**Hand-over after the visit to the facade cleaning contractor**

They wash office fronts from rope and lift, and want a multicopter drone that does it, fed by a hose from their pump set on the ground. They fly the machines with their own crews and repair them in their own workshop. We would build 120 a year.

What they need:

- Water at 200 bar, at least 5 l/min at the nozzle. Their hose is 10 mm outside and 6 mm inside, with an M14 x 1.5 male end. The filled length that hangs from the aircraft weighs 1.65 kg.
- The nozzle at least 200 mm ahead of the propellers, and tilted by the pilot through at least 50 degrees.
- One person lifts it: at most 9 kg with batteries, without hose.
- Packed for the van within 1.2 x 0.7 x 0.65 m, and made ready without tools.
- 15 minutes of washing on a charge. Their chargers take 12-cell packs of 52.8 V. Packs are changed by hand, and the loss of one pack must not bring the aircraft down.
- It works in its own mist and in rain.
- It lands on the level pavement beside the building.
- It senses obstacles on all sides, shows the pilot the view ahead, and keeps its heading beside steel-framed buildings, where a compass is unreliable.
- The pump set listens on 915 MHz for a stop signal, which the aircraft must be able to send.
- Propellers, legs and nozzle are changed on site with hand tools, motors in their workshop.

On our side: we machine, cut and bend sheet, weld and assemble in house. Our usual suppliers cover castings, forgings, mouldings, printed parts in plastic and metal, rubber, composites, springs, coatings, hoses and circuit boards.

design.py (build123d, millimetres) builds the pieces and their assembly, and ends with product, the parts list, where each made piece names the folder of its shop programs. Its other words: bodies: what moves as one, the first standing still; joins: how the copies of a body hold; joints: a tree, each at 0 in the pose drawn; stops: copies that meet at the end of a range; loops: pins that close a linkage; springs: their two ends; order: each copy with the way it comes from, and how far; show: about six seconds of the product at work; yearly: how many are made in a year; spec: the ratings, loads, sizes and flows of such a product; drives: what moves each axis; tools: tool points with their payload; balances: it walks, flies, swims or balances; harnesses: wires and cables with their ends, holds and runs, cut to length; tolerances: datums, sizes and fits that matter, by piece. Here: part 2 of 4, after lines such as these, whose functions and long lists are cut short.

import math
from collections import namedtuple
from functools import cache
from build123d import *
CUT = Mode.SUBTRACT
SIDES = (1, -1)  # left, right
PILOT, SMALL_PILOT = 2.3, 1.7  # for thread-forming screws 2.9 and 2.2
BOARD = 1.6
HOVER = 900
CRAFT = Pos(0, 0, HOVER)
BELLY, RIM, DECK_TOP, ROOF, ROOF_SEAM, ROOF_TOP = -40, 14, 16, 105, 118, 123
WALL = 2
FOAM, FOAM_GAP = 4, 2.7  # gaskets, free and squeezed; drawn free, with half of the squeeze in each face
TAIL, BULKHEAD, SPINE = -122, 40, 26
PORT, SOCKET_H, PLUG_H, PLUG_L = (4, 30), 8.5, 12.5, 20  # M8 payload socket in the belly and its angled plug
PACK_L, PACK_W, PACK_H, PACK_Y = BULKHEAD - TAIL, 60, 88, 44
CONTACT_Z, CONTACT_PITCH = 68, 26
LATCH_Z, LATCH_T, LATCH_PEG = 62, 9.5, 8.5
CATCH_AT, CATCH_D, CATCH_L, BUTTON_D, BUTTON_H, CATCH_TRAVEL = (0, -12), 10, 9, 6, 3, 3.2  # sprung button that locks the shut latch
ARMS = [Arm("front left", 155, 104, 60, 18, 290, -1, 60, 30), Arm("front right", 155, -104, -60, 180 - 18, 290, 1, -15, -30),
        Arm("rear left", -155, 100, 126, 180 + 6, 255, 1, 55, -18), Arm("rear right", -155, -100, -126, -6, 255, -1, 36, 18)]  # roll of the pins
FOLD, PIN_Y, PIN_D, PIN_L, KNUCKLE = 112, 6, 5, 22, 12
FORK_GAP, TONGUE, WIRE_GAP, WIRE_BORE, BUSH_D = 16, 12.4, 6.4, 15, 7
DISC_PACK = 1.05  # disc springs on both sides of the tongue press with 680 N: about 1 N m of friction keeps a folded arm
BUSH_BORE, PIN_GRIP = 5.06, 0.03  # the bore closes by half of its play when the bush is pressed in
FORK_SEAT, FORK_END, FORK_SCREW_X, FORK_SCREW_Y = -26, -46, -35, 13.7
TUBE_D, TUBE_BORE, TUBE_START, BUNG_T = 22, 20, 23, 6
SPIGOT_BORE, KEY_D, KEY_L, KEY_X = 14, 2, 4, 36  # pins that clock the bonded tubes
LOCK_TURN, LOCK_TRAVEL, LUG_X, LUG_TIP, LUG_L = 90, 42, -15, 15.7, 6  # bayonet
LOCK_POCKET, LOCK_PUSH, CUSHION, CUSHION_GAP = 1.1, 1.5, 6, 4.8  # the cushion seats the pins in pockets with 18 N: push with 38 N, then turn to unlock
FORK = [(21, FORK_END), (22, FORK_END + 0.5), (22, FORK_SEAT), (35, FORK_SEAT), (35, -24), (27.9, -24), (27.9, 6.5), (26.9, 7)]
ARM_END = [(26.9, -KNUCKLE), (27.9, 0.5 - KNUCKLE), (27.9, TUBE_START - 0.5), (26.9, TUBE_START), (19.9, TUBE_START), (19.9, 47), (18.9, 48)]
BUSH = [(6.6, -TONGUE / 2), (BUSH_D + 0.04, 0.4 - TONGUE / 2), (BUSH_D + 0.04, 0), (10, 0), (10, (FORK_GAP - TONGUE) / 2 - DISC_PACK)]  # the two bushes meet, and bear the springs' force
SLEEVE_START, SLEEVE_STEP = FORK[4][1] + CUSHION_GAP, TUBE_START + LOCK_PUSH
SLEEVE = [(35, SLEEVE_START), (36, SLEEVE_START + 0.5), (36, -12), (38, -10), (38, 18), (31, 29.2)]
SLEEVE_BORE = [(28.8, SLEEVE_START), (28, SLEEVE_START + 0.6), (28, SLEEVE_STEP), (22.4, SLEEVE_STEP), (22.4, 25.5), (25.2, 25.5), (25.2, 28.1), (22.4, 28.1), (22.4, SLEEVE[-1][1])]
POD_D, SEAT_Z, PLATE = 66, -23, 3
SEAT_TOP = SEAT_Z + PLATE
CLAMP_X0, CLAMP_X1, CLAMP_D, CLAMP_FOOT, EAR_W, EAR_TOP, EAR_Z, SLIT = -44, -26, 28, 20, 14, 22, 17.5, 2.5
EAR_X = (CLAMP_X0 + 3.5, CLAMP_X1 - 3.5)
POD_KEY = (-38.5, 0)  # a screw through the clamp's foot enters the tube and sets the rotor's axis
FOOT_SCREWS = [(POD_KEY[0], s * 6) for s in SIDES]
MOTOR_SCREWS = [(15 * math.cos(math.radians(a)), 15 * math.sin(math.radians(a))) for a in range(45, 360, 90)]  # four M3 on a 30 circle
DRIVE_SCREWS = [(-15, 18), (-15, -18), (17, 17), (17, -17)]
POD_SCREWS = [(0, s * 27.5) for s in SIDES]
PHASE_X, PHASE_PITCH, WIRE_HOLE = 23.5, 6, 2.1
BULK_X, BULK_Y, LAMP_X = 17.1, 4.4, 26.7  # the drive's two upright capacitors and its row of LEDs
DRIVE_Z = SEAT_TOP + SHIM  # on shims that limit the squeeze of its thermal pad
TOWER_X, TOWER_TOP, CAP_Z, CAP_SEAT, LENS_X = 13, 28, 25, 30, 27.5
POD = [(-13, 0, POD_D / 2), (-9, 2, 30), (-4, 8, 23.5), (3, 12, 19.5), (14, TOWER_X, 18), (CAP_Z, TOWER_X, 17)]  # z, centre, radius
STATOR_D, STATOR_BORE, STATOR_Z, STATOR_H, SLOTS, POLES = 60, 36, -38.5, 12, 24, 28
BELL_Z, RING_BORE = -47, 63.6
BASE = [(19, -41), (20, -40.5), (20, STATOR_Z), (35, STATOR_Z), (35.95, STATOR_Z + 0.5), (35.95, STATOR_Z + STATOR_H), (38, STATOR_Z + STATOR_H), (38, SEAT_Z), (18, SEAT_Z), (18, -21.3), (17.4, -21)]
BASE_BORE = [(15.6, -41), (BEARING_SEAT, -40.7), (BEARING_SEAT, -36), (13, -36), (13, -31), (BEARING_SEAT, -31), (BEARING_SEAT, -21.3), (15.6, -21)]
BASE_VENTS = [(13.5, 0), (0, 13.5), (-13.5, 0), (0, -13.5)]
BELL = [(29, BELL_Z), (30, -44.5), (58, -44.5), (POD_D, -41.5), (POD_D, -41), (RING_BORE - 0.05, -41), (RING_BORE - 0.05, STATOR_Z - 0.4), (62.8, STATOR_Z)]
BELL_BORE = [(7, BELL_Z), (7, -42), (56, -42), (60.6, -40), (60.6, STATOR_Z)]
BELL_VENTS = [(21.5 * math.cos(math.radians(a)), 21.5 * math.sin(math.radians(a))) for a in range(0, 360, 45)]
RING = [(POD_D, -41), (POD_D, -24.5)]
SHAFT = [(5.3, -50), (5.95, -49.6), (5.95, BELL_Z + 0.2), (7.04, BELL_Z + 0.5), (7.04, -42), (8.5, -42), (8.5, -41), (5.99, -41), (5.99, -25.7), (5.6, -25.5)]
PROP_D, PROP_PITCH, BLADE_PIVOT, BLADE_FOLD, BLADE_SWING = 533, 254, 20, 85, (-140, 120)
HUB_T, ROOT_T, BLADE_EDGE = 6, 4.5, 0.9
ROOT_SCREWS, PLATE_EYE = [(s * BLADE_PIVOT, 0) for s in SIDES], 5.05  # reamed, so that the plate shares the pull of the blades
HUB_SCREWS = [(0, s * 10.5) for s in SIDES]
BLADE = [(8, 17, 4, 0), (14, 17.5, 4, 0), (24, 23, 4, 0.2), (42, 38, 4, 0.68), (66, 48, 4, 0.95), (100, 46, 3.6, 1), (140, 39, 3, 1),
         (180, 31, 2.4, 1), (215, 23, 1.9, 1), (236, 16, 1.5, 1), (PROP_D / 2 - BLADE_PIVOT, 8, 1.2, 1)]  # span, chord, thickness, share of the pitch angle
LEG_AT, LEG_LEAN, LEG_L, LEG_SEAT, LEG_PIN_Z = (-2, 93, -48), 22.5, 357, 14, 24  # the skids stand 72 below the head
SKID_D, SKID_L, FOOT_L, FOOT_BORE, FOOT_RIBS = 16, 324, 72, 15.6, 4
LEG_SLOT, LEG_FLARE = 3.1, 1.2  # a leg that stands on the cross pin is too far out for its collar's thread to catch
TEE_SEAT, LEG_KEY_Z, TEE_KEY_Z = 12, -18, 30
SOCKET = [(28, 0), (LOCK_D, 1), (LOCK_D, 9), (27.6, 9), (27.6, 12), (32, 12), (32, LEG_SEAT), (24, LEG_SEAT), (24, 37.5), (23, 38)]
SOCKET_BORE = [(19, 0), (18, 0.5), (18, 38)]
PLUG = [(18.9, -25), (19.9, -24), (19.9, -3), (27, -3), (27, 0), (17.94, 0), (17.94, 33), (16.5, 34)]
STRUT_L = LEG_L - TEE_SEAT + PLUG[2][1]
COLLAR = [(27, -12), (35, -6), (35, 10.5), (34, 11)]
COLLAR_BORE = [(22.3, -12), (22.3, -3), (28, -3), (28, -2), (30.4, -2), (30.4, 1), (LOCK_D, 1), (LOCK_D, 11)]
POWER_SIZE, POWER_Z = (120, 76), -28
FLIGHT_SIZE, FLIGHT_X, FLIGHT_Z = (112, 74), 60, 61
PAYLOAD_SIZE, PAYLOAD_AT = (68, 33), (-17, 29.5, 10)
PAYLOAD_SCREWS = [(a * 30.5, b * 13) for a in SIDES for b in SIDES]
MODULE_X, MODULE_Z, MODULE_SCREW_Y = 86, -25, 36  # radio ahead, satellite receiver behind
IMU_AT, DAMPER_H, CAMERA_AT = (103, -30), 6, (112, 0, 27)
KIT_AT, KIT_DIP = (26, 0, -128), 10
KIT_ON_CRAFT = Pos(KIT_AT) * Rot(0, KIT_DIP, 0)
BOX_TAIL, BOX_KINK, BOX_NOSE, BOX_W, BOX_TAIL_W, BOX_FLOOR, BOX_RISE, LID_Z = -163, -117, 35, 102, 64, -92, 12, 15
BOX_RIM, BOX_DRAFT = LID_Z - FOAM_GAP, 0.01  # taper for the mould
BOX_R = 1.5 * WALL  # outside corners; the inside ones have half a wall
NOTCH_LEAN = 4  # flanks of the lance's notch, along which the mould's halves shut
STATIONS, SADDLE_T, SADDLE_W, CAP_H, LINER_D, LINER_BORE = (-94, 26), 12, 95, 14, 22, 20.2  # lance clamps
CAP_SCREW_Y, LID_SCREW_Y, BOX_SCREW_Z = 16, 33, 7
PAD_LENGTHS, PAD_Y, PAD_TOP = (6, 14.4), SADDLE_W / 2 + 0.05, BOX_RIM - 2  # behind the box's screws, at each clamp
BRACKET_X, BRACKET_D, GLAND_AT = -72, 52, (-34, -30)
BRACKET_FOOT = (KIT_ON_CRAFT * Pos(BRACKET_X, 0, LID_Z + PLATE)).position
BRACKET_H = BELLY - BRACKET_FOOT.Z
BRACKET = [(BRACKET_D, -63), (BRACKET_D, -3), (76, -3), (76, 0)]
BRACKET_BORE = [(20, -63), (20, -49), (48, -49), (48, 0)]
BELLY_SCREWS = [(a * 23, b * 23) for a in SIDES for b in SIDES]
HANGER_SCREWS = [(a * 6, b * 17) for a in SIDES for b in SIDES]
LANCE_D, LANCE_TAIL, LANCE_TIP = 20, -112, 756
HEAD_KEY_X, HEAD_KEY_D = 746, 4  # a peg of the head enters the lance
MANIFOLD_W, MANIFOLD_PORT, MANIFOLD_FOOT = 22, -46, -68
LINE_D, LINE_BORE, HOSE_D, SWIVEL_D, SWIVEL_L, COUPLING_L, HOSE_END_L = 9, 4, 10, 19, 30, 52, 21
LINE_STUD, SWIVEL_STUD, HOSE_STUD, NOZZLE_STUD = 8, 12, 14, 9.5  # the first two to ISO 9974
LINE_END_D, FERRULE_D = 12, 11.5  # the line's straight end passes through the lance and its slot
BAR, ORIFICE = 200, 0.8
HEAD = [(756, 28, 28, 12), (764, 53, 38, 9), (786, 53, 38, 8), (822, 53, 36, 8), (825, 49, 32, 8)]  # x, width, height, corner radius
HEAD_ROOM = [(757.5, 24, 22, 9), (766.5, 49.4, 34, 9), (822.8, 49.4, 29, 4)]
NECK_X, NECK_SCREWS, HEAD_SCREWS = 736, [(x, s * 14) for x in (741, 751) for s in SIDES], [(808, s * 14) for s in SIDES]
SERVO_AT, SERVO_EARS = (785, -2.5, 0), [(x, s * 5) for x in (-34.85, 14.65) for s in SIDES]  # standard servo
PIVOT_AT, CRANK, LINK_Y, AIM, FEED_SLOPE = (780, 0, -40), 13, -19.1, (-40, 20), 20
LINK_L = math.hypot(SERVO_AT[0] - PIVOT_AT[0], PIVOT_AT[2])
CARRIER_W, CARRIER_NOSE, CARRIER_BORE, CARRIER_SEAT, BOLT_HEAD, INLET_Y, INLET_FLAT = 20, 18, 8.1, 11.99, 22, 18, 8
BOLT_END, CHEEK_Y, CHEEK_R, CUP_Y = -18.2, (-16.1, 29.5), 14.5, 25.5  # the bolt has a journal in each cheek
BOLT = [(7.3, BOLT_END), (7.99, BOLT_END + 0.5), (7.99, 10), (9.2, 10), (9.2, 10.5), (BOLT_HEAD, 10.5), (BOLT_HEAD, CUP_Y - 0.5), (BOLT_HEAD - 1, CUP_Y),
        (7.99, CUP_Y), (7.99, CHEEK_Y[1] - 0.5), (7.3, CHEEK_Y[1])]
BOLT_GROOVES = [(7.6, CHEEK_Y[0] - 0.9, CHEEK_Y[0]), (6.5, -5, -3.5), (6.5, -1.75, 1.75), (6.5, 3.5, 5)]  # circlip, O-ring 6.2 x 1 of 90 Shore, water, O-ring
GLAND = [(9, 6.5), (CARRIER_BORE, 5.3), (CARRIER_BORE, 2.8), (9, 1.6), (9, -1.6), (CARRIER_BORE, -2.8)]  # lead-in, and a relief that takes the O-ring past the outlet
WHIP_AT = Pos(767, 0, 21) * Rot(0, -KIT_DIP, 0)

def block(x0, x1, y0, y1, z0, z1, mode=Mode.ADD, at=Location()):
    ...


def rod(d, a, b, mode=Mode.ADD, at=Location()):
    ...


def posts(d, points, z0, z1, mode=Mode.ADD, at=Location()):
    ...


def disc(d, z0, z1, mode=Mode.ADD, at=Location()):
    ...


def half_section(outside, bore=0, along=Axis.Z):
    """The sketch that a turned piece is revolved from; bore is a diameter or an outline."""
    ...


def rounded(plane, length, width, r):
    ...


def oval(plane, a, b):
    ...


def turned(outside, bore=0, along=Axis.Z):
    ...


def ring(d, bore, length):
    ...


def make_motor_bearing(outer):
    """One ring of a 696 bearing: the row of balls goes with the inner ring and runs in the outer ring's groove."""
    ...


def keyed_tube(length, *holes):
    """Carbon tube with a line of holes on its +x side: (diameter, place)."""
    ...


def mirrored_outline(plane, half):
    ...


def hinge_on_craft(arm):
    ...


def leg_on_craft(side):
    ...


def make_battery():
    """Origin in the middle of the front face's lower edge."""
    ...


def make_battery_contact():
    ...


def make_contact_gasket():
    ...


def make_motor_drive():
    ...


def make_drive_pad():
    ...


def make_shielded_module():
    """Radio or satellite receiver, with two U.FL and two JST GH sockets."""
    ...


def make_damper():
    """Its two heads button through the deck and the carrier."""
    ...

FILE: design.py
# ---------------------------------------------------------------- arm hinges
def make_hinge_fork():
    with BuildPart() as fork:
        revolve(half_section(FORK, WIRE_BORE, Axis.X), Axis.X)
        block(-KNUCKLE, KNUCKLE, -20, 20, -FORK_GAP / 2, FORK_GAP / 2, CUT)
        posts(PIN_D - PIN_GRIP, [(0, PIN_Y)], -15, 15, CUT)
        extrude(mirrored_outline(Plane.XZ, [(FORK[-1][1] - 0.6, FORK_GAP / 2), (FORK[-1][1], FORK_GAP / 2 + 0.6)]), 20, both=True, mode=CUT)  # lead-in for the disc springs
        for s in SIDES:  # blind, so that the pins stand at their height
            rod(3, (LUG_X, 0, s * (LUG_TIP - LUG_L)), (LUG_X, 0, s * 15), CUT)
        rod(3, (FORK_SCREW_X, -12, 0), (FORK_SCREW_X, 12, 0), CUT)
    return fork.part


def make_arm_end():
    with BuildPart() as end:
        revolve(half_section(ARM_END, 0, Axis.X), Axis.X)
        rod(SPIGOT_BORE - 4, (KNUCKLE - 1, 0, 0), (KNUCKLE + 4, 0, 0), CUT)
        rod(SPIGOT_BORE, (KNUCKLE + 4, 0, 0), (ARM_END[-1][1], 0, 0), CUT)
        for arm in ARMS:  # one clocking hole for each corner of the aircraft
            rod(KEY_D, (KEY_X, 0, 0), (KEY_X, 0, -TUBE_D / 2), CUT, Rot(-arm.roll, 0, 0))
        block(-KNUCKLE, KNUCKLE, -20, 20, -WIRE_GAP / 2, WIRE_GAP / 2, CUT)
        for s in SIDES:
            block(-KNUCKLE, KNUCKLE, -20, 20, s * TONGUE / 2, s * 20, CUT)
        with BuildSketch():  # the corner that swings past the fork's floor; the other one is the stop
            with Locations((-KNUCKLE, PIN_Y)):
                Rectangle(KNUCKLE, KNUCKLE, align=Align.MIN)
            with Locations((0, PIN_Y)):
                Circle(KNUCKLE - 0.3, mode=CUT)
            Polygon((-KNUCKLE, PIN_Y - 4), (0.3 - KNUCKLE, PIN_Y), (-KNUCKLE, PIN_Y), align=None)
        extrude(amount=TONGUE, both=True, mode=CUT)
        posts(BUSH_D, [(0, PIN_Y)], -15, 15, CUT)
    return end.part


def make_hinge_bush():
    return turned(BUSH, BUSH_BORE)


def make_lock_sleeve():
    slot, floor, seat = 3.8, 2 * LUG_TIP + 1, LUG_X - 1.5
    with BuildPart() as sleeve:
        revolve(half_section(SLEEVE, SLEEVE_BORE, Axis.X), Axis.X)
        for a in (0, 180):  # bayonet: groove, entry, ramp and locking pocket
            revolve(Rot(a - LOCK_TURN - 6.5, 0, 0) * half_section([(floor, seat + LOCK_POCKET), (floor, seat + LOCK_POCKET + slot)], 26, Axis.X), Axis.X, LOCK_TURN + 13, mode=CUT)
            block(SLEEVE_START, LUG_X + 1, -slot / 2, slot / 2, 13, floor / 2 - 0.1, CUT, Rot(a - LOCK_TURN, 0, 0))
            ramp = [(0, seat - CUSHION + CUSHION_GAP - 0.2), (45, seat + LOCK_POCKET + 0.1)]  # draws the sleeve onto its cushion
            loft([Rot(a - LOCK_TURN + turn, 0, 0) * half_section([(floor + 0.2, x), (floor + 0.2, LUG_X + 2)], 26, Axis.X)
                  for turn, x in (ramp[0], [sum(v) / 2 for v in zip(*ramp)], ramp[1])], mode=CUT)
            block(seat, LUG_X + 1, -slot / 2, slot / 2, 13, floor / 2 - 0.1, CUT, Rot(a, 0, 0))
        for a in range(15, 360, 30):  # grip flutes
            rod(6, (-8, 0, 21.3), (22, 0, 21.3), CUT, Rot(a, 0, 0))
    return sleeve.part


def make_sleeve_cushion():
    """The bayonet's spring, flush with the sleeve and drawn free"""
    return ring(SLEEVE[1][0], FORK[5][0], CUSHION)


def make_tube_bung():
    """Slit rubber disc that grips the harness and keeps spray out of the tube"""
    with BuildPart() as bung:
        with BuildSketch():
            Circle(TUBE_BORE / 2 + 0.4)
            Circle(2.3, mode=CUT)
            Rectangle(TUBE_BORE, 0.6, align=(Align.MIN, Align.CENTER), mode=CUT)
        extrude(amount=BUNG_T)
    return bung.part


def tube_length(arm):
    return arm.reach + CLAMP_X1 - TUBE_START


def make_arm_tube(arm):
    return keyed_tube(tube_length(arm), (KEY_D, KEY_X - TUBE_START), (2.6, arm.reach + POD_KEY[0] - TUBE_START))


# ---------------------------------------------------------------- pods
def make_tube_clamp():
    with BuildPart() as clamp:
        with BuildSketch(Plane.YZ.offset(CLAMP_X0)) as section:
            Circle(CLAMP_D / 2)
            Rectangle(CLAMP_FOOT, -SEAT_TOP, align=(Align.CENTER, Align.MAX))
            Rectangle(EAR_W, EAR_TOP, align=(Align.CENTER, Align.MIN))
            fillet([v for v in section.vertices() if 5 < abs(v.Y) < CLAMP_D / 2], 4.5)
            fillet(section.vertices().group_by(Axis.Y)[-1], 1)
            Circle(TUBE_D / 2, mode=CUT)
        extrude(amount=CLAMP_X1 - CLAMP_X0)
        block(CLAMP_X0, CLAMP_X1, -SLIT / 2, SLIT / 2, 0, EAR_TOP, CUT)
        block(EAR_X[0] + 3.5, EAR_X[1] - 3.5, -CLAMP_D, CLAMP_D, CLAMP_D / 2 + 1, EAR_TOP, CUT)
        for x in EAR_X:
            rod(3, (x, 0, EAR_Z), (x, EAR_W, EAR_Z), CUT)
            rod(3.4, (x, 0, EAR_Z), (x, -EAR_W, EAR_Z), CUT)
        posts(3, FOOT_SCREWS, SEAT_TOP, SEAT_TOP + 8.5, CUT)
        posts(2.5, [POD_KEY], SEAT_TOP, 0, CUT)
    return clamp.part


def make_motor_seat():
    with BuildPart() as seat:
        with BuildSketch() as outline:
            Circle(POD_D / 2)
            Rectangle(-CLAMP_X0, CLAMP_FOOT + 2, align=(Align.MAX, Align.CENTER))
            fillet([v for v in outline.vertices() if v.X < 0], 2)
            Circle(9.1, mode=CUT)
            with Locations((PHASE_X, 0)):
                SlotOverall(2 * PHASE_PITCH + 7, 7, rotation=90, mode=CUT)
            with Locations((BULK_X + 1, 0)):  # under the capacitors' leads
                RectangleRounded(10, 2 * BULK_Y + 4.4, 2, mode=CUT)
        extrude(amount=PLATE)
        posts(2.9, [POD_KEY], 0, PLATE, CUT)
        posts(3.4, FOOT_SCREWS, 0, PLATE, CUT)
        posts(2.5, DRIVE_SCREWS + POD_SCREWS, 0, PLATE, CUT)
        with Locations(*[(x, y, PLATE) for x, y in MOTOR_SCREWS]):
            CounterSinkHole(1.7, 3.36, counter_sink_angle=90)
    return seat.part


def saddle_section(x, width):
    with BuildSketch(Plane.YZ.offset(x)) as section:
        Circle(width / 2)
        Rectangle(width, -SEAT_TOP, align=(Align.CENTER, Align.MAX))
    return section.sketch


def make_pod_cover():
    wall = 1.7
    with BuildPart() as cover:
        disc(POD_D, SEAT_TOP, POD[0][0])
        loft([oval(Plane((x, 0, z)), r, r) for z, x, r in POD])
        extrude(saddle_section(CLAMP_X1, CLAMP_D), 34)
        disc(POD_D - 2 * wall, SEAT_TOP, POD[0][0] - 1, CUT)
        loft([oval(Plane((x, 0, z - 1)), r - wall, r - wall) for z, x, r in POD], mode=CUT)
        extrude(saddle_section(CLAMP_X1, CLAMP_D - 2 * wall), 34, mode=CUT)
        block(CLAMP_X0, CLAMP_X1 + 0.2, -CLAMP_D / 2 - 0.2, CLAMP_D / 2 + 0.2, SEAT_TOP, EAR_TOP, CUT)
        posts(CAP_SEAT, [(TOWER_X, 0)], CAP_Z, TOWER_TOP)
        posts(CAP_SEAT - 4, [(TOWER_X, 0)], CAP_Z - 2, TOWER_TOP - 2, CUT)
        posts(8.2, [(TOWER_X, 0)], CAP_Z, TOWER_TOP, CUT)
        posts(8, POD_SCREWS, SEAT_TOP, -8)
        posts(5.4, POD_SCREWS, SEAT_TOP + 5, 0, CUT)
        posts(2.8, POD_SCREWS, SEAT_TOP, 0, CUT)
        block(LENS_X - 2, LENS_X, -10.4, 10.4, -3.4, 19.6)
        block(LENS_X - 3, POD_D, -9.2, 9.2, -2.2, 18.2, CUT)
    return cover.part


def make_lamp_lens():
    """Fitted from inside. A light pipe rises from the drive's LEDs; its four steps throw the light outward"""
    face, foot = LENS_X - 2, DRIVE_Z + BOARD + 1.6
    steps = [corner for k in range(4) for corner in ((face - 3.2 + 0.8 * k, 1 + 4.5 * k), (face - 2.4 + 0.8 * k, 1.8 + 4.5 * k))]
    with BuildPart() as lens:
        with BuildSketch(Plane.XY.offset(-2)):
            with BuildLine():
                Polyline((2, 9), (0, 9), (0, -9), (2, -9))
                ThreePointArc((2, -9), (5.5, 0), (2, 9))
            make_face()
        extrude(amount=20, dir=(0, 0, 1))
        block(-2, 0, -9, 9, -2, 18)
        with BuildSketch(Plane.XZ):
            with Locations((-LENS_X, 0)):
                Polygon((LAMP_X - 1.4, foot), (LAMP_X + 1.8, foot), (face, -4), (face, -2), (face + 1, -2), (face + 1, steps[-1][1]), *steps[::-1], (face - 3.2, -4), align=None)
        extrude(amount=7, both=True)
    return lens.part


def make_radio_cap():
    return turned([(34, 0), (33, 5), (25, 11), (18, 65), (14, 68)], [(CAP_SEAT + 0.2, 0), (CAP_SEAT + 0.2, 4), (22, 10), (15.2, 64), (13, 66.4), (0, 66.4), (0, 68)])


def make_satellite_cap():
    return turned([(34, 0), (35, 7), (47, 9), (48, 12), (43, 43), (37, 47)], [(CAP_SEAT + 0.2, 0), (CAP_SEAT + 0.2, 4), (32, 8.5), (44.6, 11), (40, 42), (36, 45.4), (0, 45.4), (0, 47)])


def make_antenna(d, height):
    return turned([(8, -3), (8, 0), (max(d, 16), 0), (max(d, 16), 2), (d, 3), (d, height - 1), (d - 2, height)])


# ---------------------------------------------------------------- motors and propellers
def make_motor_base():
    with BuildPart() as base:
        revolve(half_section(BASE, BASE_BORE), Axis.Z)
        posts(3, MOTOR_SCREWS, SEAT_Z - 8, SEAT_Z, CUT)
        posts(6, BASE_VENTS, STATOR_Z, SEAT_Z, CUT)
    return base.part


def make_stator():
    with BuildPart() as stator:
        with BuildSketch(Plane.XY.offset(STATOR_Z)):
            Circle(STATOR_D / 2)
            with PolarLocations(0, SLOTS):
                Polygon((20.5, -1.3), (28.5, -2.35), (28.5, -0.8), (31, -0.8), (31, 0.8), (28.5, 0.8), (28.5, 2.35), (20.5, 1.3), align=None, mode=CUT)
            Circle(STATOR_BORE / 2, mode=CUT)
        extrude(amount=STATOR_H)
    return stator.part


def make_winding():
    with BuildPart() as winding:
        with BuildSketch(Plane.XY.offset(STATOR_Z)):
            with PolarLocations(0, SLOTS):
                Polygon((21, -1.2), (27.5, -2.1), (27.5, 2.1), (21, 1.2), align=None)
        extrude(amount=STATOR_H)
        for z, s in ((STATOR_Z, -1), (STATOR_Z + STATOR_H, 1)):  # end turns
            revolve(half_section([(56, z), (53, z + s * 2.5)], [(41, z), (43, z + s * 2.5)]), Axis.Z)
    return winding.part


def make_magnet_ring():
    with BuildPart() as magnets:
        with BuildSketch(Plane.XY.offset(STATOR_Z)):
            Circle(RING_BORE / 2 - 0.03)
            Circle(STATOR_D / 2 + 0.3, mode=CUT)
            with PolarLocations(STATOR_D / 2 + 0.3, POLES):
                Rectangle(2.2, 1, mode=CUT)
        extrude(amount=STATOR_H)
    return magnets.part


def make_rotor_ring():
    return turned(RING, RING_BORE)


def make_motor_bell():
    with BuildPart() as bell:
        revolve(half_section(BELL, BELL_BORE), Axis.Z)
        posts(10, BELL_VENTS, BELL_Z, STATOR_Z, CUT)
        posts(3, HUB_SCREWS, BELL_Z, STATOR_Z, CUT)
    return bell.part


def make_motor_shaft():
    top = SHAFT[-1][1]
    with BuildPart() as shaft:
        revolve(half_section(SHAFT), Axis.Z)
        disc(3, top - 8, top, CUT)
    return shaft.part


def make_propeller_hub():
    with BuildPart() as hub:
        with BuildSketch() as outline:
            Circle(15)
            SlotCenterToCenter(2 * BLADE_PIVOT, 15)
            fillet([v for v in outline.vertices() if abs(v.X) < 15], 5)
        extrude(amount=HUB_T)
        disc(6, 0, HUB_T, CUT)
        posts(3.4, HUB_SCREWS, 0, HUB_T, CUT)
        posts(4, ROOT_SCREWS, 0, HUB_T, CUT)
    return hub.part


def make_blade_plate():
    with BuildPart() as plate:
        with BuildSketch() as outline:
            Rectangle(2 * BLADE_PIVOT, 8)
            with GridLocations(2 * BLADE_PIVOT, 0, 2, 1):
                Circle(7.5)
            fillet([v for v in outline.vertices() if abs(v.Y) > 1], 3)
        extrude(amount=PLATE)
        posts(PLATE_EYE, ROOT_SCREWS, 0, PLATE, CUT)
    return plate.part


def blade_slope(span, share):
    """Rise of the chord toward the leading edge."""
    return math.tan(share * math.atan(PROP_PITCH / (2 * math.pi * (span + BLADE_PIVOT))))


def aerofoil(span, chord, thick, share, spin):
    shape = [(0.5, 0), (0.4, 0.66), (0.18, 1), (-0.15, 0.72), (-0.5, 0)]  # place on the chord, share of the thickness
    back, face = [[(spin * c * chord, c * chord * blade_slope(span, share) + s * (BLADE_EDGE / 2 + t * (thick - BLADE_EDGE) * (0.5 + s * 0.4 * share))) for c, t in shape] for s in SIDES]
    with BuildSketch(Plane.YZ.offset(span)) as section:
        with BuildLine():
            Spline(*back)
            Line(back[-1], face[-1])
            Spline(*face[::-1])
            Line(face[0], back[0])
        make_face()
    return section.sketch


def make_blade(spin):
    """Origin at the pivot; spin 1 turns anticlockwise from above."""
    with BuildPart() as blade:
        with BuildSketch():
            Circle(9.5)
            Rectangle(11, 19, align=(Align.MIN, Align.CENTER))
        extrude(amount=ROOT_T / 2, both=True)
        loft([aerofoil(*row, spin) for row in BLADE])
        disc(5.2, -ROOT_T, ROOT_T, CUT)
    return blade.part


def make_blade_ccw():
    return make_blade(1)


def make_blade_cw():
    return make_blade(-1)


# ---------------------------------------------------------------- legs
def make_leg_socket():
    with BuildPart() as socket:
        revolve(half_section(SOCKET, SOCKET_BORE), Axis.Z)
        rod(3 - PIN_GRIP, (-15, 0, LEG_PIN_Z), (15, 0, LEG_PIN_Z), CUT)
    return socket.part


def make_leg_plug():
    with BuildPart() as plug:
        revolve(half_section(PLUG, SPIGOT_BORE), Axis.Z)
        end = PLUG[-1][1]
        slot = [(LEG_PIN_Z - 2, LEG_SLOT / 2), (end - LEG_FLARE, LEG_SLOT / 2), (end, LEG_SLOT / 2 + LEG_FLARE)]
        extrude(mirrored_outline(Plane.ZY, slot), 10, both=True, mode=CUT)
        rod(KEY_D, (0, 0, LEG_KEY_Z), (0, TUBE_D, LEG_KEY_Z), CUT)
    return plug.part


def make_strut():
    return keyed_tube(STRUT_L, (KEY_D, TEE_KEY_Z - TEE_SEAT), (KEY_D, LEG_L - TEE_SEAT + LEG_KEY_Z))


def make_leg_collar():
    return turned(COLLAR, COLLAR_BORE)


def make_skid_tee():
    with BuildPart() as tee:
        revolve(half_section([(19, -42), (22, -16), (22, 16), (19, 42)], 0, Axis.X), Axis.X)
        loft([oval(Plane.XY.offset(z), a, b) for z, a, b in ((2, 24, 9), (12, 16, 13.2), (22, 13.6, 13.3), (38, 13.1, 13))])
        rod(SKID_D + 0.2, (-43, 0, 0), (43, 0, 0), CUT)
        revolve(half_section([(TUBE_D + 0.2, TEE_SEAT), (TUBE_D + 0.2, 37.4), (TUBE_D + 1.4, 38)]), Axis.Z, mode=CUT)
        rod(KEY_D + 0.1, (0, 0, TEE_KEY_Z), (0, TUBE_D, TEE_KEY_Z), CUT)  # the key pin is bonded with the strut
    return tee.part


def make_skid_foot():
    """Origin at the end of the skid tube."""
    outside = [(19, 3 - FOOT_L), (20, 6 - FOOT_L), (20, -18), (22, -16), (22, -11), (21, -10), (21, -5), (22, -4), (22, 1), (18, 3)]
    with BuildPart() as foot:
        revolve(half_section(outside, [(FOOT_BORE, 3 - FOOT_L), (FOOT_BORE, 0), (0, 0), (0, 3)]), Axis.Z)
        for a in range(0, 360, 360 // FOOT_RIBS):
            block(9, 10.5, -0.8, 0.8, 8 - FOOT_L, -16, at=Rot(0, 0, a))
    return foot.part


# ---------------------------------------------------------------- belly box and lance
def make_belly_bracket():
    foot = Pos(0, 0, -BRACKET_H) * Rot(0, KIT_DIP, 0)
    with BuildPart() as bracket:
        revolve(half_section(BRACKET, BRACKET_BORE), Axis.Z)
        block(-40, 40, -40, 40, -20, 0, CUT, foot)
        posts(3.4, BELLY_SCREWS, -3, 0, CUT)
        posts(4, HANGER_SCREWS, 0, 13, CUT, foot)
    return bracket.part


def box_outline(z, inset=0):
    half = [(BOX_TAIL, BOX_TAIL_W / 2), (BOX_KINK, BOX_W / 2), (BOX_NOSE, BOX_W / 2)]
    with BuildSketch(Plane.XY.offset(z)) as outline:
        Polygon(*[(x, -y) for x, y in half], *half[::-1], align=None)
        if inset:
            offset(amount=-inset, kind=Kind.INTERSECTION)
        if inset < BOX_R:
            fillet(outline.vertices(), max(BOX_R - inset, 1))
    return outline.sketch


def box_body(inset, room=0):
    """The outside of the box, or its wet (-1) or dry (1) room: a block with the mould's draft, grown by the radius of its corners."""
    floor, r, taper = BOX_FLOOR + BOX_R, BOX_R - inset, math.degrees(math.atan(BOX_DRAFT))
    with BuildPart() as body:
        extrude(box_outline(floor, BOX_R), LID_Z - floor)
        draft(body.faces().sort_by(Axis.Z)[1:-1], Plane.XY.offset(BOX_RIM), -taper)
        kink = body.vertices().group_by(Axis.Z)[0].sort_by(Axis.X)[2]
        split(bisect_by=Plane(kink.center(), z_dir=(BOX_RISE, 0, BOX_KINK - BOX_TAIL)))  # the floor rises toward the tail
        if room:  # the wall between the rooms is 1 thick at the rim
            split(bisect_by=Plane((BRACKET_X + room * (0.5 + r), 0, BOX_RIM), z_dir=(room, 0, BOX_DRAFT)))
            height = PAD_TOP + r - BOX_FLOOR
            more = 2 * (r + BOX_DRAFT * height)
            with BuildSketch(Plane.XY.offset(BOX_FLOOR)):  # pads
                with Locations(*[(STATIONS[room > 0], s * BOX_W / 2) for s in SIDES]):
                    Rectangle(PAD_LENGTHS[room > 0] + more, BOX_W - 2 * PAD_Y + more)
            extrude(amount=height, taper=taper, mode=CUT)
        offset(amount=r, kind=Kind.ARC)
        split(bisect_by=Plane.XY.offset(BOX_RIM), keep=Keep.BOTTOM)
    return body.part


def lance_notch(squeeze=0):
    r, lean = LANCE_D / 2 + 3 + squeeze, math.radians(NOTCH_LEAN)
    y, z, mouth = r * math.cos(lean), -r * math.sin(lean), r / math.cos(lean) + BOX_RIM * math.tan(lean)
    with BuildSketch() as notch:
        with BuildLine():
            Polyline((y, z), (mouth, BOX_RIM), (-mouth, BOX_RIM), (-y, z))
            ThreePointArc((-y, z), (0, -r), (y, z))
        make_face()
    return notch.sketch


def make_lance_seal():
    """Stretched over the lance, it shuts the notch in a wall of the box"""
    with BuildPart() as seal:
        extrude(lance_notch(0.5), PLATE, dir=(0, 0, 1))
        disc(LANCE_D - 0.5, 0, PLATE, CUT)
    return seal.part


def make_belly_box():
    with BuildPart() as box:
        add(box_body(0))
        add([box_body(WALL, room) for room in SIDES], mode=CUT)
        extrude(Plane.YZ.offset(BRACKET_X - 2) * lance_notch(), BOX_NOSE - BRACKET_X + 2, dir=(1, 0, 0), mode=CUT)
        posts(SWIVEL_D + 2, [(STATIONS[0], 0)], BOX_FLOOR, BOX_FLOOR + WALL, CUT)  # swivel, and drain of the wet side
        posts(3, [(BOX_NOSE - 7, 0)], BOX_FLOOR, BOX_FLOOR + WALL, CUT)  # weep hole at the lowest point
        for x in STATIONS:
            rod(3.4, (x, -BOX_W, BOX_SCREW_Z), (x, BOX_W, BOX_SCREW_Z), CUT)
    return box.part


def lid_holes():
    """Saddle screws, hanger screws, board screws."""
    return ([(x, s * LID_SCREW_Y) for x in STATIONS for s in SIDES], [(BRACKET_X + x, y) for x, y in HANGER_SCREWS],
            [(PAYLOAD_AT[0] + x, PAYLOAD_AT[1] + y) for x, y in PAYLOAD_SCREWS])


def make_box_lid():
    saddles, hanger, board = lid_holes()
    with BuildPart() as lid:
        extrude(box_outline(0), PLATE)
        posts(4.5, saddles + hanger, 0, PLATE, CUT)
        posts(2.5, board, 0, PLATE, CUT)
        posts(12.2, [GLAND_AT], 0, PLATE, CUT)  # cable gland M12
    return lid.part


def make_box_gasket():
    with BuildPart() as gasket:
        extrude(box_outline(0), FOAM)
        extrude(box_outline(0, 2.8), FOAM, mode=CUT)
        block(BRACKET_X - 1.5, BRACKET_X + 1.5, 1 - BOX_W / 2, BOX_W / 2 - 1, 0, FOAM)
    return gasket.part


def make_lance_saddle():
    half = [(SADDLE_W / 2, LID_Z), (SADDLE_W / 2, 3), (28, 3), (22, 0.5)]
    with BuildPart() as saddle:
        with BuildSketch(Plane.YZ):
            Polygon(*[(-y, z) for y, z in half], *half[::-1], align=None)
            Circle(LINER_D / 2, mode=CUT)
        extrude(amount=SADDLE_T / 2, both=True)
        posts(4, [(0, s * y) for y in (CAP_SCREW_Y, LID_SCREW_Y) for s in SIDES], 0, LID_Z, CUT)
        for s in SIDES:
            rod(3, (0, s * (SADDLE_W / 2 - 9), BOX_SCREW_Z), (0, s * SADDLE_W / 2, BOX_SCREW_Z), CUT)
    return saddle.part


def make_lance_cap():
    with BuildPart() as cap:
        block(-SADDLE_T / 2, SADDLE_T / 2, -21, 21, -CAP_H, -0.5)
        rod(LINER_D, (-SADDLE_T, 0, 0), (SADDLE_T, 0, 0), CUT)
        posts(4.5, [(0, s * CAP_SCREW_Y) for s in SIDES], -CAP_H, 0, CUT)
    return cap.part


def make_lance():
    with BuildPart() as lance:
        revolve(half_section([(LANCE_D, LANCE_TAIL), (LANCE_D, LANCE_TIP)], LANCE_D - 2, Axis.X), Axis.X)
        extrude(rounded(Plane((-4, 0, 0), (1, 0, 0), (0, -0.5, -1)), 36, 8, 3.9), LANCE_D, mode=CUT)  # the head's leads enter
        extrude(rounded(Plane((528, 0, 0), (1, 0, 0), (0, 0.5, -1)), 76, LINE_END_D + 0.6, 6), LANCE_D, mode=CUT)  # the pressure line leaves
        rod(HEAD_KEY_D, (HEAD_KEY_X, 0, 0), (HEAD_KEY_X, LANCE_D, 0), CUT)
    return lance.part


def make_manifold():
    half = [(21, -CAP_H), (21, -CAP_H - 4), (3, -CAP_H - 4), (3, MANIFOLD_PORT + 8), (MANIFOLD_W / 2, MANIFOLD_PORT + 8), (MANIFOLD_W / 2, MANIFOLD_FOOT)]
    with BuildPart() as manifold:
        with BuildSketch(Plane.YZ) as section:
            Polygon(*[(-y, z) for y, z in half], *half[::-1], align=None)
            fillet([v for v in section.vertices() if abs(v.X) < 4], 5.5)
        extrude(amount=MANIFOLD_W / 2, both=True)
        posts(4.5, [(0, s * CAP_SCREW_Y) for s in SIDES], -CAP_H - 4, -CAP_H, CUT)
        disc(14, MANIFOLD_FOOT, MANIFOLD_FOOT + SWIVEL_STUD + 3.5, CUT)  # M14 x 1.5 inlet
        disc(5, MANIFOLD_FOOT, MANIFOLD_PORT + 2.5, CUT)
        rod(8, (-MANIFOLD_W / 2, 0, MANIFOLD_PORT), (LINE_STUD + 2 - MANIFOLD_W / 2, 0, MANIFOLD_PORT), CUT)  # M8 x 1 outlet
    return manifold.part


def line_ends():
    """The two port faces of the pressure line, z out of the port."""
    return [Pos(STATIONS[0] - MANIFOLD_W / 2, 0, MANIFOLD_PORT) * Rot(0, -90, 0),
            Pos(PIVOT_AT) * Pos(0, INLET_Y, 0) * Rot(0, FEED_SLOPE - 90, 0) * Pos(0, 0, INLET_FLAT)]


def make_pressure_line():
    d, c = [(line_ends()[1] * Pos(0, 0, z)).position for z in (7, HOSE_END_L + 2)]
    start = (LANCE_TAIL - 2, 0, 0)
    with BuildPart() as line:
        with BuildLine() as path:
            Line(start, (440, 0, 0))
            bend = Spline((440, 0, 0), (490, 1.3, -2.6), (560, 7, -14), (640, 12, -19), (700, 17, -21), c, tangents=[(1, 0, 0), (d - c).normalized()])
            Line(c, d)
        for way_along, outside, bore in ((path.wire(), LINE_D, LINE_BORE), (bend.edge().trim(0.12, 0.45), LINE_D + 1.2, LINE_D - 1)):  # hose, and its chafe sleeve at the slot
            with BuildSketch(Plane(way_along @ 0, z_dir=way_along % 0)):
                Circle(outside / 2)
                Circle(bore / 2, mode=CUT)
            sweep(path=way_along)
    return line.part


def line_stud():
    """Swivel stud M8 x 1 with flats for a 10 spanner."""
    with BuildPart() as stud:
        revolve(half_section([(8, -LINE_STUD), (8, 0), (LINE_END_D, 0), (LINE_END_D, 6)], LINE_BORE), Axis.Z)
        for s in SIDES:
            block(-7, 7, s * 5, s * 7, 1.5, 6, CUT)
    return stud.part


def make_line_end():
    with BuildPart() as end:
        add(line_stud())
        revolve(half_section([(FERRULE_D, 6), (FERRULE_D, HOSE_END_L)], LINE_D), Axis.Z)
    return end.part


def make_return_end():
    """Hose end whose steel tube 6 x 1 turns into the lance, so that the hose itself lies straight"""
    rise, straight = -MANIFOLD_PORT, 16
    floor = STATIONS[0] - MANIFOLD_W / 2 + 1 - LANCE_TAIL
    with BuildPart() as end:
        with BuildLine() as path:
            Line((0, 0, 6), (0, 0, straight))
            ThreePointArc((0, 0, straight), (rise / 2, 0, straight + rise / 2), (rise, 0, straight))
            Line((rise, 0, straight), (rise, 0, floor + 2))
        with BuildSketch(Plane.XY.offset(6)):
            Circle(3)
            Circle(LINE_BORE / 2, mode=CUT)
        sweep(path=path.wire())
        add(line_stud())
        add(Pos(rise, 0, floor) * turned([(FERRULE_D, -15), (FERRULE_D, 2)], [(LINE_D, -15), (LINE_D, 0), (LINE_BORE, 0), (LINE_BORE, 2)]))
    return end.part


def make_swivel():
    with BuildPart() as swivel:
        with BuildSketch():
            RegularPolygon(10.5, 6, major_radius=False)
        extrude(amount=5)
        revolve(half_section([(14, -SWIVEL_STUD), (14, 1), (SWIVEL_D, 1), (SWIVEL_D, SWIVEL_L)]), Axis.Z)
        for s in SIDES:  # flats for a 17 spanner, below the box
            block(-10, 10, s * 8.5, s * 10, SWIVEL_L - 7, SWIVEL_L, CUT)
        disc(14, SWIVEL_L - HOSE_STUD - 1, SWIVEL_L, CUT)
        disc(6, -SWIVEL_STUD, SWIVEL_L, CUT)
    return swivel.part


def make_quick_coupling():
    """Drawn shut: the plug stays on the swivel, the socket with its locking sleeve on the hose"""
    with BuildPart() as coupling:
        revolve(half_section([(14, -HOSE_STUD), (14, 1), (SWIVEL_D, 1), (SWIVEL_D, 9), (22, 9), (22, 36), (SWIVEL_D, 36), (SWIVEL_D, COUPLING_L)]), Axis.Z)
        for s in SIDES:  # flats for a 17 spanner on both halves
            for z in (2, COUPLING_L - 7):
                block(-10, 10, s * 8.5, s * 10, z, z + 7, CUT)
        disc(14, COUPLING_L - HOSE_STUD - 1, COUPLING_L, CUT)
        disc(6, -HOSE_STUD, COUPLING_L, CUT)
    return coupling.part


def make_supply_hose():
    """The crimped tail and the first length of the hose; the rest, down to the pump, is left off"""
    mouth = CRAFT * KIT_ON_CRAFT * Pos(STATIONS[0], 0, MANIFOLD_FOOT - 1.5 - SWIVEL_L - COUPLING_L) * Rot(180, 0, 0)
    with BuildPart() as hose:
        with BuildLine() as path:
            Line((0, 0, 16), (0, 0, 20))
            bend = TangentArc((0, 0, 20), (5.4, 0, 66), tangent=(0, 0, 1))
            Line(bend @ 1, bend @ 1 + (bend % 1) * HOVER)
        with BuildSketch(Plane.XY.offset(16)):
            Circle(HOSE_D / 2)
            Circle(3, mode=CUT)
        sweep(path=path.wire())
        revolve(half_section([(14, -HOSE_STUD), (14, 2), (13, 2), (13, 18), (12, 19)], 6), Axis.Z)
        with BuildSketch(Plane.XY.offset(1)):
            RegularPolygon(7.5, 6, major_radius=False)
            Circle(3, mode=CUT)
        extrude(amount=5)
        block(-500, 500, -500, 500, -500, 0, CUT, mouth.inverse())
    return hose.part


# ---------------------------------------------------------------- head
def servo_on_kit():
    return Location(Plane(SERVO_AT, (-1, 0, 0), (0, -1, 0)))

@cache
def head_shell():
    """Both halves of the head as one hollow body."""
    px, _, pz = PIVOT_AT
    with BuildPart() as shell:
        loft([rounded(Plane.YZ.offset(x), *sizes) for x, *sizes in HEAD], ruled=True)
        extrude(rounded(Plane.YZ.offset(782), 55, 40, 8), 4)  # band
        for z in (-6, 6):
            block(785, 819, -27.3, 27.3, z - 1.2, z + 1.2)  # side ribs
        rod(26, (NECK_X, 0, 0), (HEAD[0][0] + 1, 0, 0))
        for x, z in NECK_SCREWS:
            rod(7.5, (x, -5, z), (x, 8, z))
        disc(14, -8, 0, at=WHIP_AT)
        rod(2 * CHEEK_R, (px, CUP_Y, pz), (px, CHEEK_Y[1], pz))  # the left cheek is a closed cup
        for y0, y1, r in ((CHEEK_Y[0], -10.5, 8), (10.5, CUP_Y, CHEEK_R)):
            with BuildSketch(Plane.XZ.offset(-y1)):
                with Locations((px, pz)):
                    Circle(r)
                    Polygon((-5, 0), (7, 0), (14, 26), (-0.5, 26), align=None)
            extrude(amount=y1 - y0)
        rod(9.4, (px, -10.5, pz), (px, -10, pz))
        loft([rounded(Plane.YZ.offset(x), *sizes) for x, *sizes in HEAD_ROOM], ruled=True, mode=CUT)
        for x0, x1 in ((10.8, 17.6), (-38.2, -31)):  # bridges under the servo's ears
            block(x0, x1, -17.2, 17.2, -9, SERVO_AT[1] - 0.2, at=servo_on_kit())
            block(max(x0, -37.4), x1, -9, 9, -9, 0, at=servo_on_kit())
        with BuildSketch(Plane.YZ.offset(px - 0.5)):  # rib that takes the cheeks' load round the link's slot
            Polygon((-25.2, 11), (-25.2, -11), (-21.8, -17), (21.8, -17), (25.4, -10.6), (-21.8, -10.6), (-21.8, 17), align=None)
        extrude(amount=17)
        posts(PILOT, SERVO_EARS, -9, 0, CUT, servo_on_kit())
        for x, z in HEAD_SCREWS:
            rod(7.2, (x, -22, z), (x, 8, z))
            rod(4.8, (x, -30, z), (x, -2, z), CUT)
            rod(2.5, (x, -2, z), (x, 0, z), CUT)
            rod(SMALL_PILOT, (x, 0, z), (x, 6.5, z), CUT)
        for x, z in NECK_SCREWS:
            rod(5.8, (x, -14, z), (x, -3, z), CUT)
            rod(3.2, (x, -3, z), (x, 0, z), CUT)
            rod(PILOT, (x, 0, z), (x, 8, z), CUT)
        rod(LANCE_D, (NECK_X, 0, 0), (LANCE_TIP, 0, 0), CUT)
        rod(LANCE_D - 2, (LANCE_TIP, 0, 0), (LANCE_TIP + 2, 0, 0), CUT)
        disc(6, -6, 0, CUT, WHIP_AT)
        disc(10, -7, -4, CUT, WHIP_AT)
        rod(HEAD_KEY_D - 0.1, (HEAD_KEY_X, LANCE_D / 2 - 1, 0), (HEAD_KEY_X, LANCE_D / 2 + 1, 0))
        rod(8.05, (px, CHEEK_Y[0], pz), (px, CHEEK_Y[1], pz), CUT)
        rod(BOLT_HEAD + 0.6, (px, 0, pz), (px, CUP_Y, pz), CUT)
        rod(13.6, (0, 0, -1), (0, 0, 8), CUT, line_ends()[1])
        block(-6.8, 6.8, -8, 0, -1, 8, CUT, line_ends()[1])
        block(px - CRANK - 3, px - 2, LINK_Y - 3, LINK_Y + 0.6, -21, -8, CUT)  # the link's slot
    return shell.part


def head_half(side):
    with BuildPart() as half:
        add(head_shell())
        block(NECK_X, LANCE_TIP, -0.5, 0.5, -20, 20, CUT)  # the neck grips the lance before its halves meet
        with BuildPart(mode=CUT):
            block(NECK_X - 1, 830, side * 0.1, -side * 40, -60, 40)
            block(767.2, 822.6, -3, 1, -9.2, 9.2, CUT if side > 0 else Mode.ADD)  # the servo's seats belong to the left half,
            block(764.2 + side * 0.1, 777.8 - side * 0.1, LINK_Y, 1, -21, -14, CUT if side > 0 else Mode.ADD)  # and so does the floor beside the link
    return half.part


def make_head_left():
    return head_half(1)


def make_head_right():
    return head_half(-1)


def make_servo_case():
    with BuildPart() as case:
        extrude(rounded(Plane((-10.1, 0, -26.7)), 40.4, 20, 1), 36.7)
        extrude(rounded(Plane((-10.1, 0, 0)), 54.5, 19.6, 1.6), 2.5)
        disc(13, 10, 11.6)
        disc(6.3, 9.6, 11.6, CUT)
        posts(4.4, SERVO_EARS, 0, 2.5, CUT)
    return case.part


def make_servo_output():
    return turned([(5.9, 9.6), (5.9, 15.4)], [(0, 9.6), (0, 10), (3, 10), (3, 15.4)])  # 25-tooth spline


def make_servo_horn():
    top = SERVO_AT[1] - LINK_Y
    with BuildPart() as horn:
        with BuildSketch(Plane.XY.offset(top - 4.4)):
            with Locations((CRANK / 2, 0)):
                SlotCenterToCenter(CRANK, 7)
            Circle(5)
        extrude(amount=4.4)
        disc(5.9, 0, 15.4, CUT)
        disc(3.2, 0, top, CUT)
        posts(3, [(CRANK, 0)], 0, top, CUT)
    return horn.part


def make_aim_link():
    with BuildPart() as link:
        with BuildSketch():
            with Locations((LINK_L / 2, 0)):
                SlotCenterToCenter(LINK_L, 8)
        extrude(amount=2)
        posts(4.05, [(0, 0), (LINK_L, 0)], 0, 2, CUT)
    return link.part


def make_pivot_bolt():
    """Along z; the water enters the flat on -x and leaves between the O-rings."""
    with BuildPart() as bolt:
        revolve(half_section(BOLT), Axis.Z)
        for d, a, b in BOLT_GROOVES:
            revolve(half_section([(9, a), (9, b)], d), Axis.Z, mode=CUT)
        block(-12, -INLET_FLAT, -12, 12, 10.5, 26, CUT)
        disc(3.3, BOLT_END, INLET_Y, CUT)
        disc(4, BOLT_END, BOLT_END + 7, CUT)
        rod(8, (-INLET_FLAT, 0, INLET_Y), (LINE_STUD + 2 - INLET_FLAT, 0, INLET_Y), CUT)  # M8 x 1
        rod(3, (-5, 0, 0), (5, 0, 0), CUT)
    return bolt.part


def make_nozzle_carrier():
    """Pivot along z, nozzle along x."""
    with BuildPart() as carrier:
        with BuildSketch() as outline:
            Circle(9)
            Rectangle(CARRIER_NOSE, 18, align=(Align.MIN, Align.CENTER))
            with Locations((-CRANK / 2, 0)):
                SlotCenterToCenter(CRANK, 8)
            fillet([v for v in outline.vertices() if -10 < v.X < -5], 4.5)
        extrude(amount=CARRIER_W / 2, both=True)
        posts(7, [(-CRANK, 0)], LINK_Y, 0)
        disc(CARRIER_BORE, -CARRIER_W, CARRIER_W, CUT)
        revolve(half_section(GLAND), Axis.Z, mode=CUT)
        for z in (-CARRIER_W / 2, CARRIER_W / 2 - 3.5):
            disc(CARRIER_SEAT, z, z + 3.5, CUT)  # bearings MR128
        posts(3, [(-CRANK, 0)], LINK_Y, LINK_Y + 7, CUT)
        rod(10, (CARRIER_NOSE - NOZZLE_STUD - 0.5, 0, 0), (CARRIER_NOSE, 0, 0), CUT)  # M10 x 1
        rod(3, (0, 0, 0), (CARRIER_NOSE, 0, 0), CUT)
    return carrier.part


def make_nozzle():
    with BuildPart() as nozzle:
        with BuildSketch():
            RegularPolygon(7, 6, major_radius=False)
        extrude(amount=9)
        revolve(half_section([(10, -NOZZLE_STUD), (10, 1), (12, 1), (12, 16), (8, 21)]), Axis.Z)
        disc(4, -NOZZLE_STUD, 17, CUT)
        disc(ORIFICE, 17, 21, CUT)
        block(-6, 6, -0.5, 0.5, 19, 21, CUT)
    return nozzle.part


def make_whip():
    return turned([(9, -5.5), (9, -4), (6, -4), (6, 0), (13, 0), (12, 10), (6, 15), (2.8, 17), (2.4, 59)])


# ---------------------------------------------------------------- standard parts
def screw(d, length, head, key):
    """head: its outline above the bearing face; key: the socket across flats."""
    top = head[-1][1]
    with BuildPart() as piece:
        revolve(half_section([(0.77 * d, -length), (d, 0.12 * d - length), (d, head[0][1])] + [p for p in head if p != (d, head[0][1])]), Axis.Z)
        with BuildSketch(Plane.XY.offset(top)):
            RegularPolygon(key / 2, 6, major_radius=False)
        extrude(amount=-0.35 * d, mode=CUT)
    return piece.part


def button_screw(d, length):  # ISO 7380
    return screw(d, length, [(1.9 * d, 0), (1.9 * d, 0.08 * d), (1.72 * d, 0.22 * d), (0.85 * d, 0.55 * d)], 0.63 * d)


def cap_screw(d, length):  # ISO 4762
    across = {2: 3.8, 2.5: 4.5, 3: 5.5, 4: 7}[d]
    return screw(d, length, [(across, 0), (across, 0.9 * d), (0.9 * across, d)], 0.78 * d)


def tapping_screw(d, length):
    with BuildPart() as piece:
        revolve(half_section([(0.2 * d, -length), (d, 0.8 * d - length), (d, 0), (1.9 * d, 0), (1.9 * d, 0.48 * d), (1.25 * d, 0.83 * d)]), Axis.Z)
        for a in (0, 90):
            block(-0.45 * d, 0.45 * d, -0.1 * d, 0.1 * d, 0.4 * d, d, CUT, Rot(0, 0, a))
    return piece.part


def make_shoulder_screw():
    return screw(4, 6, [(4, -1), (3, -1), (3, 0), (5, 0), (5, 10), (9, 10), (9, 13.5), (8, 14)], 2.5)


def make_link_screw():
    return screw(3, 4, [(4, 0), (4, 2.3), (6.5, 2.3), (6.5, 4.1)], 2)


def dowel(d, length):  # ISO 2338
    return turned([(d - 0.6, 0), (d, 0.3), (d, length - 0.3), (d - 0.6, length)])


def make_gland():
    with BuildPart() as gland:
        with BuildSketch():
            RegularPolygon(7.5, 6, major_radius=False)
        extrude(amount=3.5)
        revolve(half_section([(12, -8), (12, 5.5), (16.7, 5.5), (16.7, 16), (12, 22)]), Axis.Z)
        disc(5, -8, 22, CUT)
    return gland.part


def make_gland_nut():
    with BuildPart() as nut:
        with BuildSketch():
            RegularPolygon(8.5, 6, major_radius=False)
            Circle(6, mode=CUT)
        extrude(amount=4)
    return nut.part


def make_grommet():
    return turned([(11, -1.5), (11, 0), (8, 0), (8, WALL), (11, WALL), (11, WALL + 1.5)], 3)


def make_circlip():  # DIN 471, 8 x 0.8
    with BuildPart() as clip:
        add(ring(10.6, 7.6, 0.8))
        block(3.8, 7, -3.2, 3.2, 0, 0.8)
        block(0, 7, -0.5, 0.5, 0, 0.8, CUT)
        posts(1.2, [(5.5, s * 1.8) for s in SIDES], 0, 0.8, CUT)
    return clip.part


def make_socket_nut():
    with BuildPart() as nut:
        with BuildSketch():
            RegularPolygon(5.5, 6, major_radius=False)
            Circle(4, mode=CUT)
        extrude(amount=2.5)
    return nut.part


def make_payload_socket():
    """Origin on the panel, z outward."""
    with BuildPart() as socket:
        with BuildSketch():
            RegularPolygon(6, 6, major_radius=False)
        extrude(amount=2.5)
        revolve(half_section([(8, -7), (8, 1), (10, 1), (10, SOCKET_H)]), Axis.Z)
        disc(8, SOCKET_H - 6.5, SOCKET_H, CUT)
    return socket.part


def make_payload_plug():
    """Origin at the socket's mouth; the cable leaves along y."""
    with BuildPart() as body:
        revolve(half_section([(8, -5.5), (8, 0), (10.5, 0), (10.5, 6), (9.6, 6), (9.6, PLUG_H + 4), (8, PLUG_H + 5)]), Axis.Z)
        add(Pos(0, 0, PLUG_H) * Rot(-90, 0, 0) * turned([(7.8, 0), (7.8, PLUG_L - 8), (6.4, PLUG_L)]))
    return body.part


# ---------------------------------------------------------------- places in the product
DOWN, ALONG_X, TO_RIGHT = Rot(180, 0, 0), Rot(0, 90, 0), Rot(90, 0, 0)
HINGES = [CRAFT * hinge_on_craft(arm) for arm in ARMS]
PODS = [CRAFT * Pos(arm.x, arm.y) * Rot(0, 0, arm.heading) * Pos(arm.reach, 0) for arm in ARMS]
ROTORS = [pod * Rot(0, 0, arm.phase) for pod, arm in zip(PODS, ARMS)]
TUBES = [pod * Pos(TUBE_START - arm.reach, 0) * ALONG_X for pod, arm in zip(PODS, ARMS)]
PIVOTS = [rotor * Rot(0, 0, a) * Pos(BLADE_PIVOT, 0) for rotor in ROTORS for a in (0, 180)]
LEGS = [CRAFT * leg_on_craft(s) for s in SIDES]
SKIDS = [leg * Pos(0, 0, -LEG_L) for leg in LEGS]
POWER = CRAFT * Pos(0, 0, POWER_Z)
FLIGHT = CRAFT * Location(Plane((FLIGHT_X, 0, FLIGHT_Z), (0, 1, 0), (1, 0, 0)))
VISION = FLIGHT * Pos(0, 0, BOARD)
MODULES = [CRAFT * Rot(0, 0, a) * Pos(MODULE_X, 0, MODULE_Z) for a in (0, 180)]
CONTACTS = [CRAFT * Pos(BULKHEAD, s * PACK_Y, CONTACT_Z) for s in SIDES]
IMU = CRAFT * Pos(*IMU_AT, DECK_TOP + DAMPER_H)
LATCH = CRAFT * Location(Plane((TAIL, 0, LATCH_Z), (0, -1, 0), (-1, 0, 0)))
CATCH = LATCH * Pos(*CATCH_AT)
PAYLOAD_PORT = CRAFT * Pos(*PORT, BELLY) * DOWN
MOUNT = CRAFT * Pos(BRACKET_FOOT.X, 0, BELLY)
KIT = CRAFT * KIT_ON_CRAFT
PAYLOAD = KIT * Pos(PAYLOAD_AT) * DOWN
INLET = KIT * Pos(STATIONS[0], 0, MANIFOLD_FOOT) * DOWN
COUPLING = INLET * Pos(0, 0, 1.5 + SWIVEL_L)
HOSE = COUPLING * Pos(0, 0, COUPLING_L)
SERVO = KIT * servo_on_kit()
CARRIER = KIT * Location(Plane(PIVOT_AT, (1, 0, 0), (0, 1, 0)))
OUTLET = CARRIER * Pos(CARRIER_NOSE, 0) * ALONG_X
LINK_PINS = [Vector(x - CRANK, LINK_Y, z) for x, _, z in (PIVOT_AT, SERVO_AT)]


def point(place, x=0, y=0, z=0):
    return [round(v, 3) for v in (place * Pos(x, y, z)).position]


def way(place, x, y, z):
    return [round(v, 6) for v in ((place * Pos(x, y, z)).position - place.position).normalized()]


if __name__ == "__main__":
    fork, arm_end, bush, sleeve, hinge_pin = make_hinge_fork(), make_arm_end(), make_hinge_bush(), make_lock_sleeve(), dowel(PIN_D, PIN_L)
    lug, cushion, wiper, bung = dowel(3, LUG_L), make_sleeve_cushion(), Torus(11.8, 1), make_tube_bung()
    disc_pack, key_pin = ring(10, 5.2, DISC_PACK), dowel(KEY_D, KEY_L)
    front_tube, rear_tube = (make_arm_tube(arm) for arm in ARMS[1:3])
    clamp, seat, drive, drive_pad, pod_cover, lens = make_tube_clamp(), make_motor_seat(), make_motor_drive(), make_drive_pad(), make_pod_cover(), make_lamp_lens()
    radio_cap, satellite_cap, radio_antenna, satellite_antenna = make_radio_cap(), make_satellite_cap(), make_antenna(10, 58), make_antenna(27, 38)
    base, stator, winding, magnets, rotor_ring, bell, shaft = make_motor_base(), make_stator(), make_winding(), make_magnet_ring(), make_rotor_ring(), make_motor_bell(), make_motor_shaft()
    inner_696, outer_696, preload, retainer = make_motor_bearing(outer=False), make_motor_bearing(outer=True), ring(8.9, 6.1, 0.5), ring(9, 3.2, 0.8)
    hub, blade_plate, blade_ccw, blade_cw = make_propeller_hub(), make_blade_plate(), make_blade_ccw(), make_blade_cw()
    nylon_washer, wave_washer, shoulder_screw = ring(10, 5.3, 1), ring(10, 5.3, 0.5), make_shoulder_screw()
    socket, plug, collar, tee, foot, leg_pin = make_leg_socket(), make_leg_plug(), make_leg_collar(), make_skid_tee(), make_skid_foot(), dowel(3, 36)
    strut, skid = make_strut(), ring(SKID_D, SKID_D - 2, SKID_L)
    battery, contact, contact_gasket, damper, module = make_battery(), make_battery_contact(), make_contact_gasket(), make_damper(), make_shielded_module()
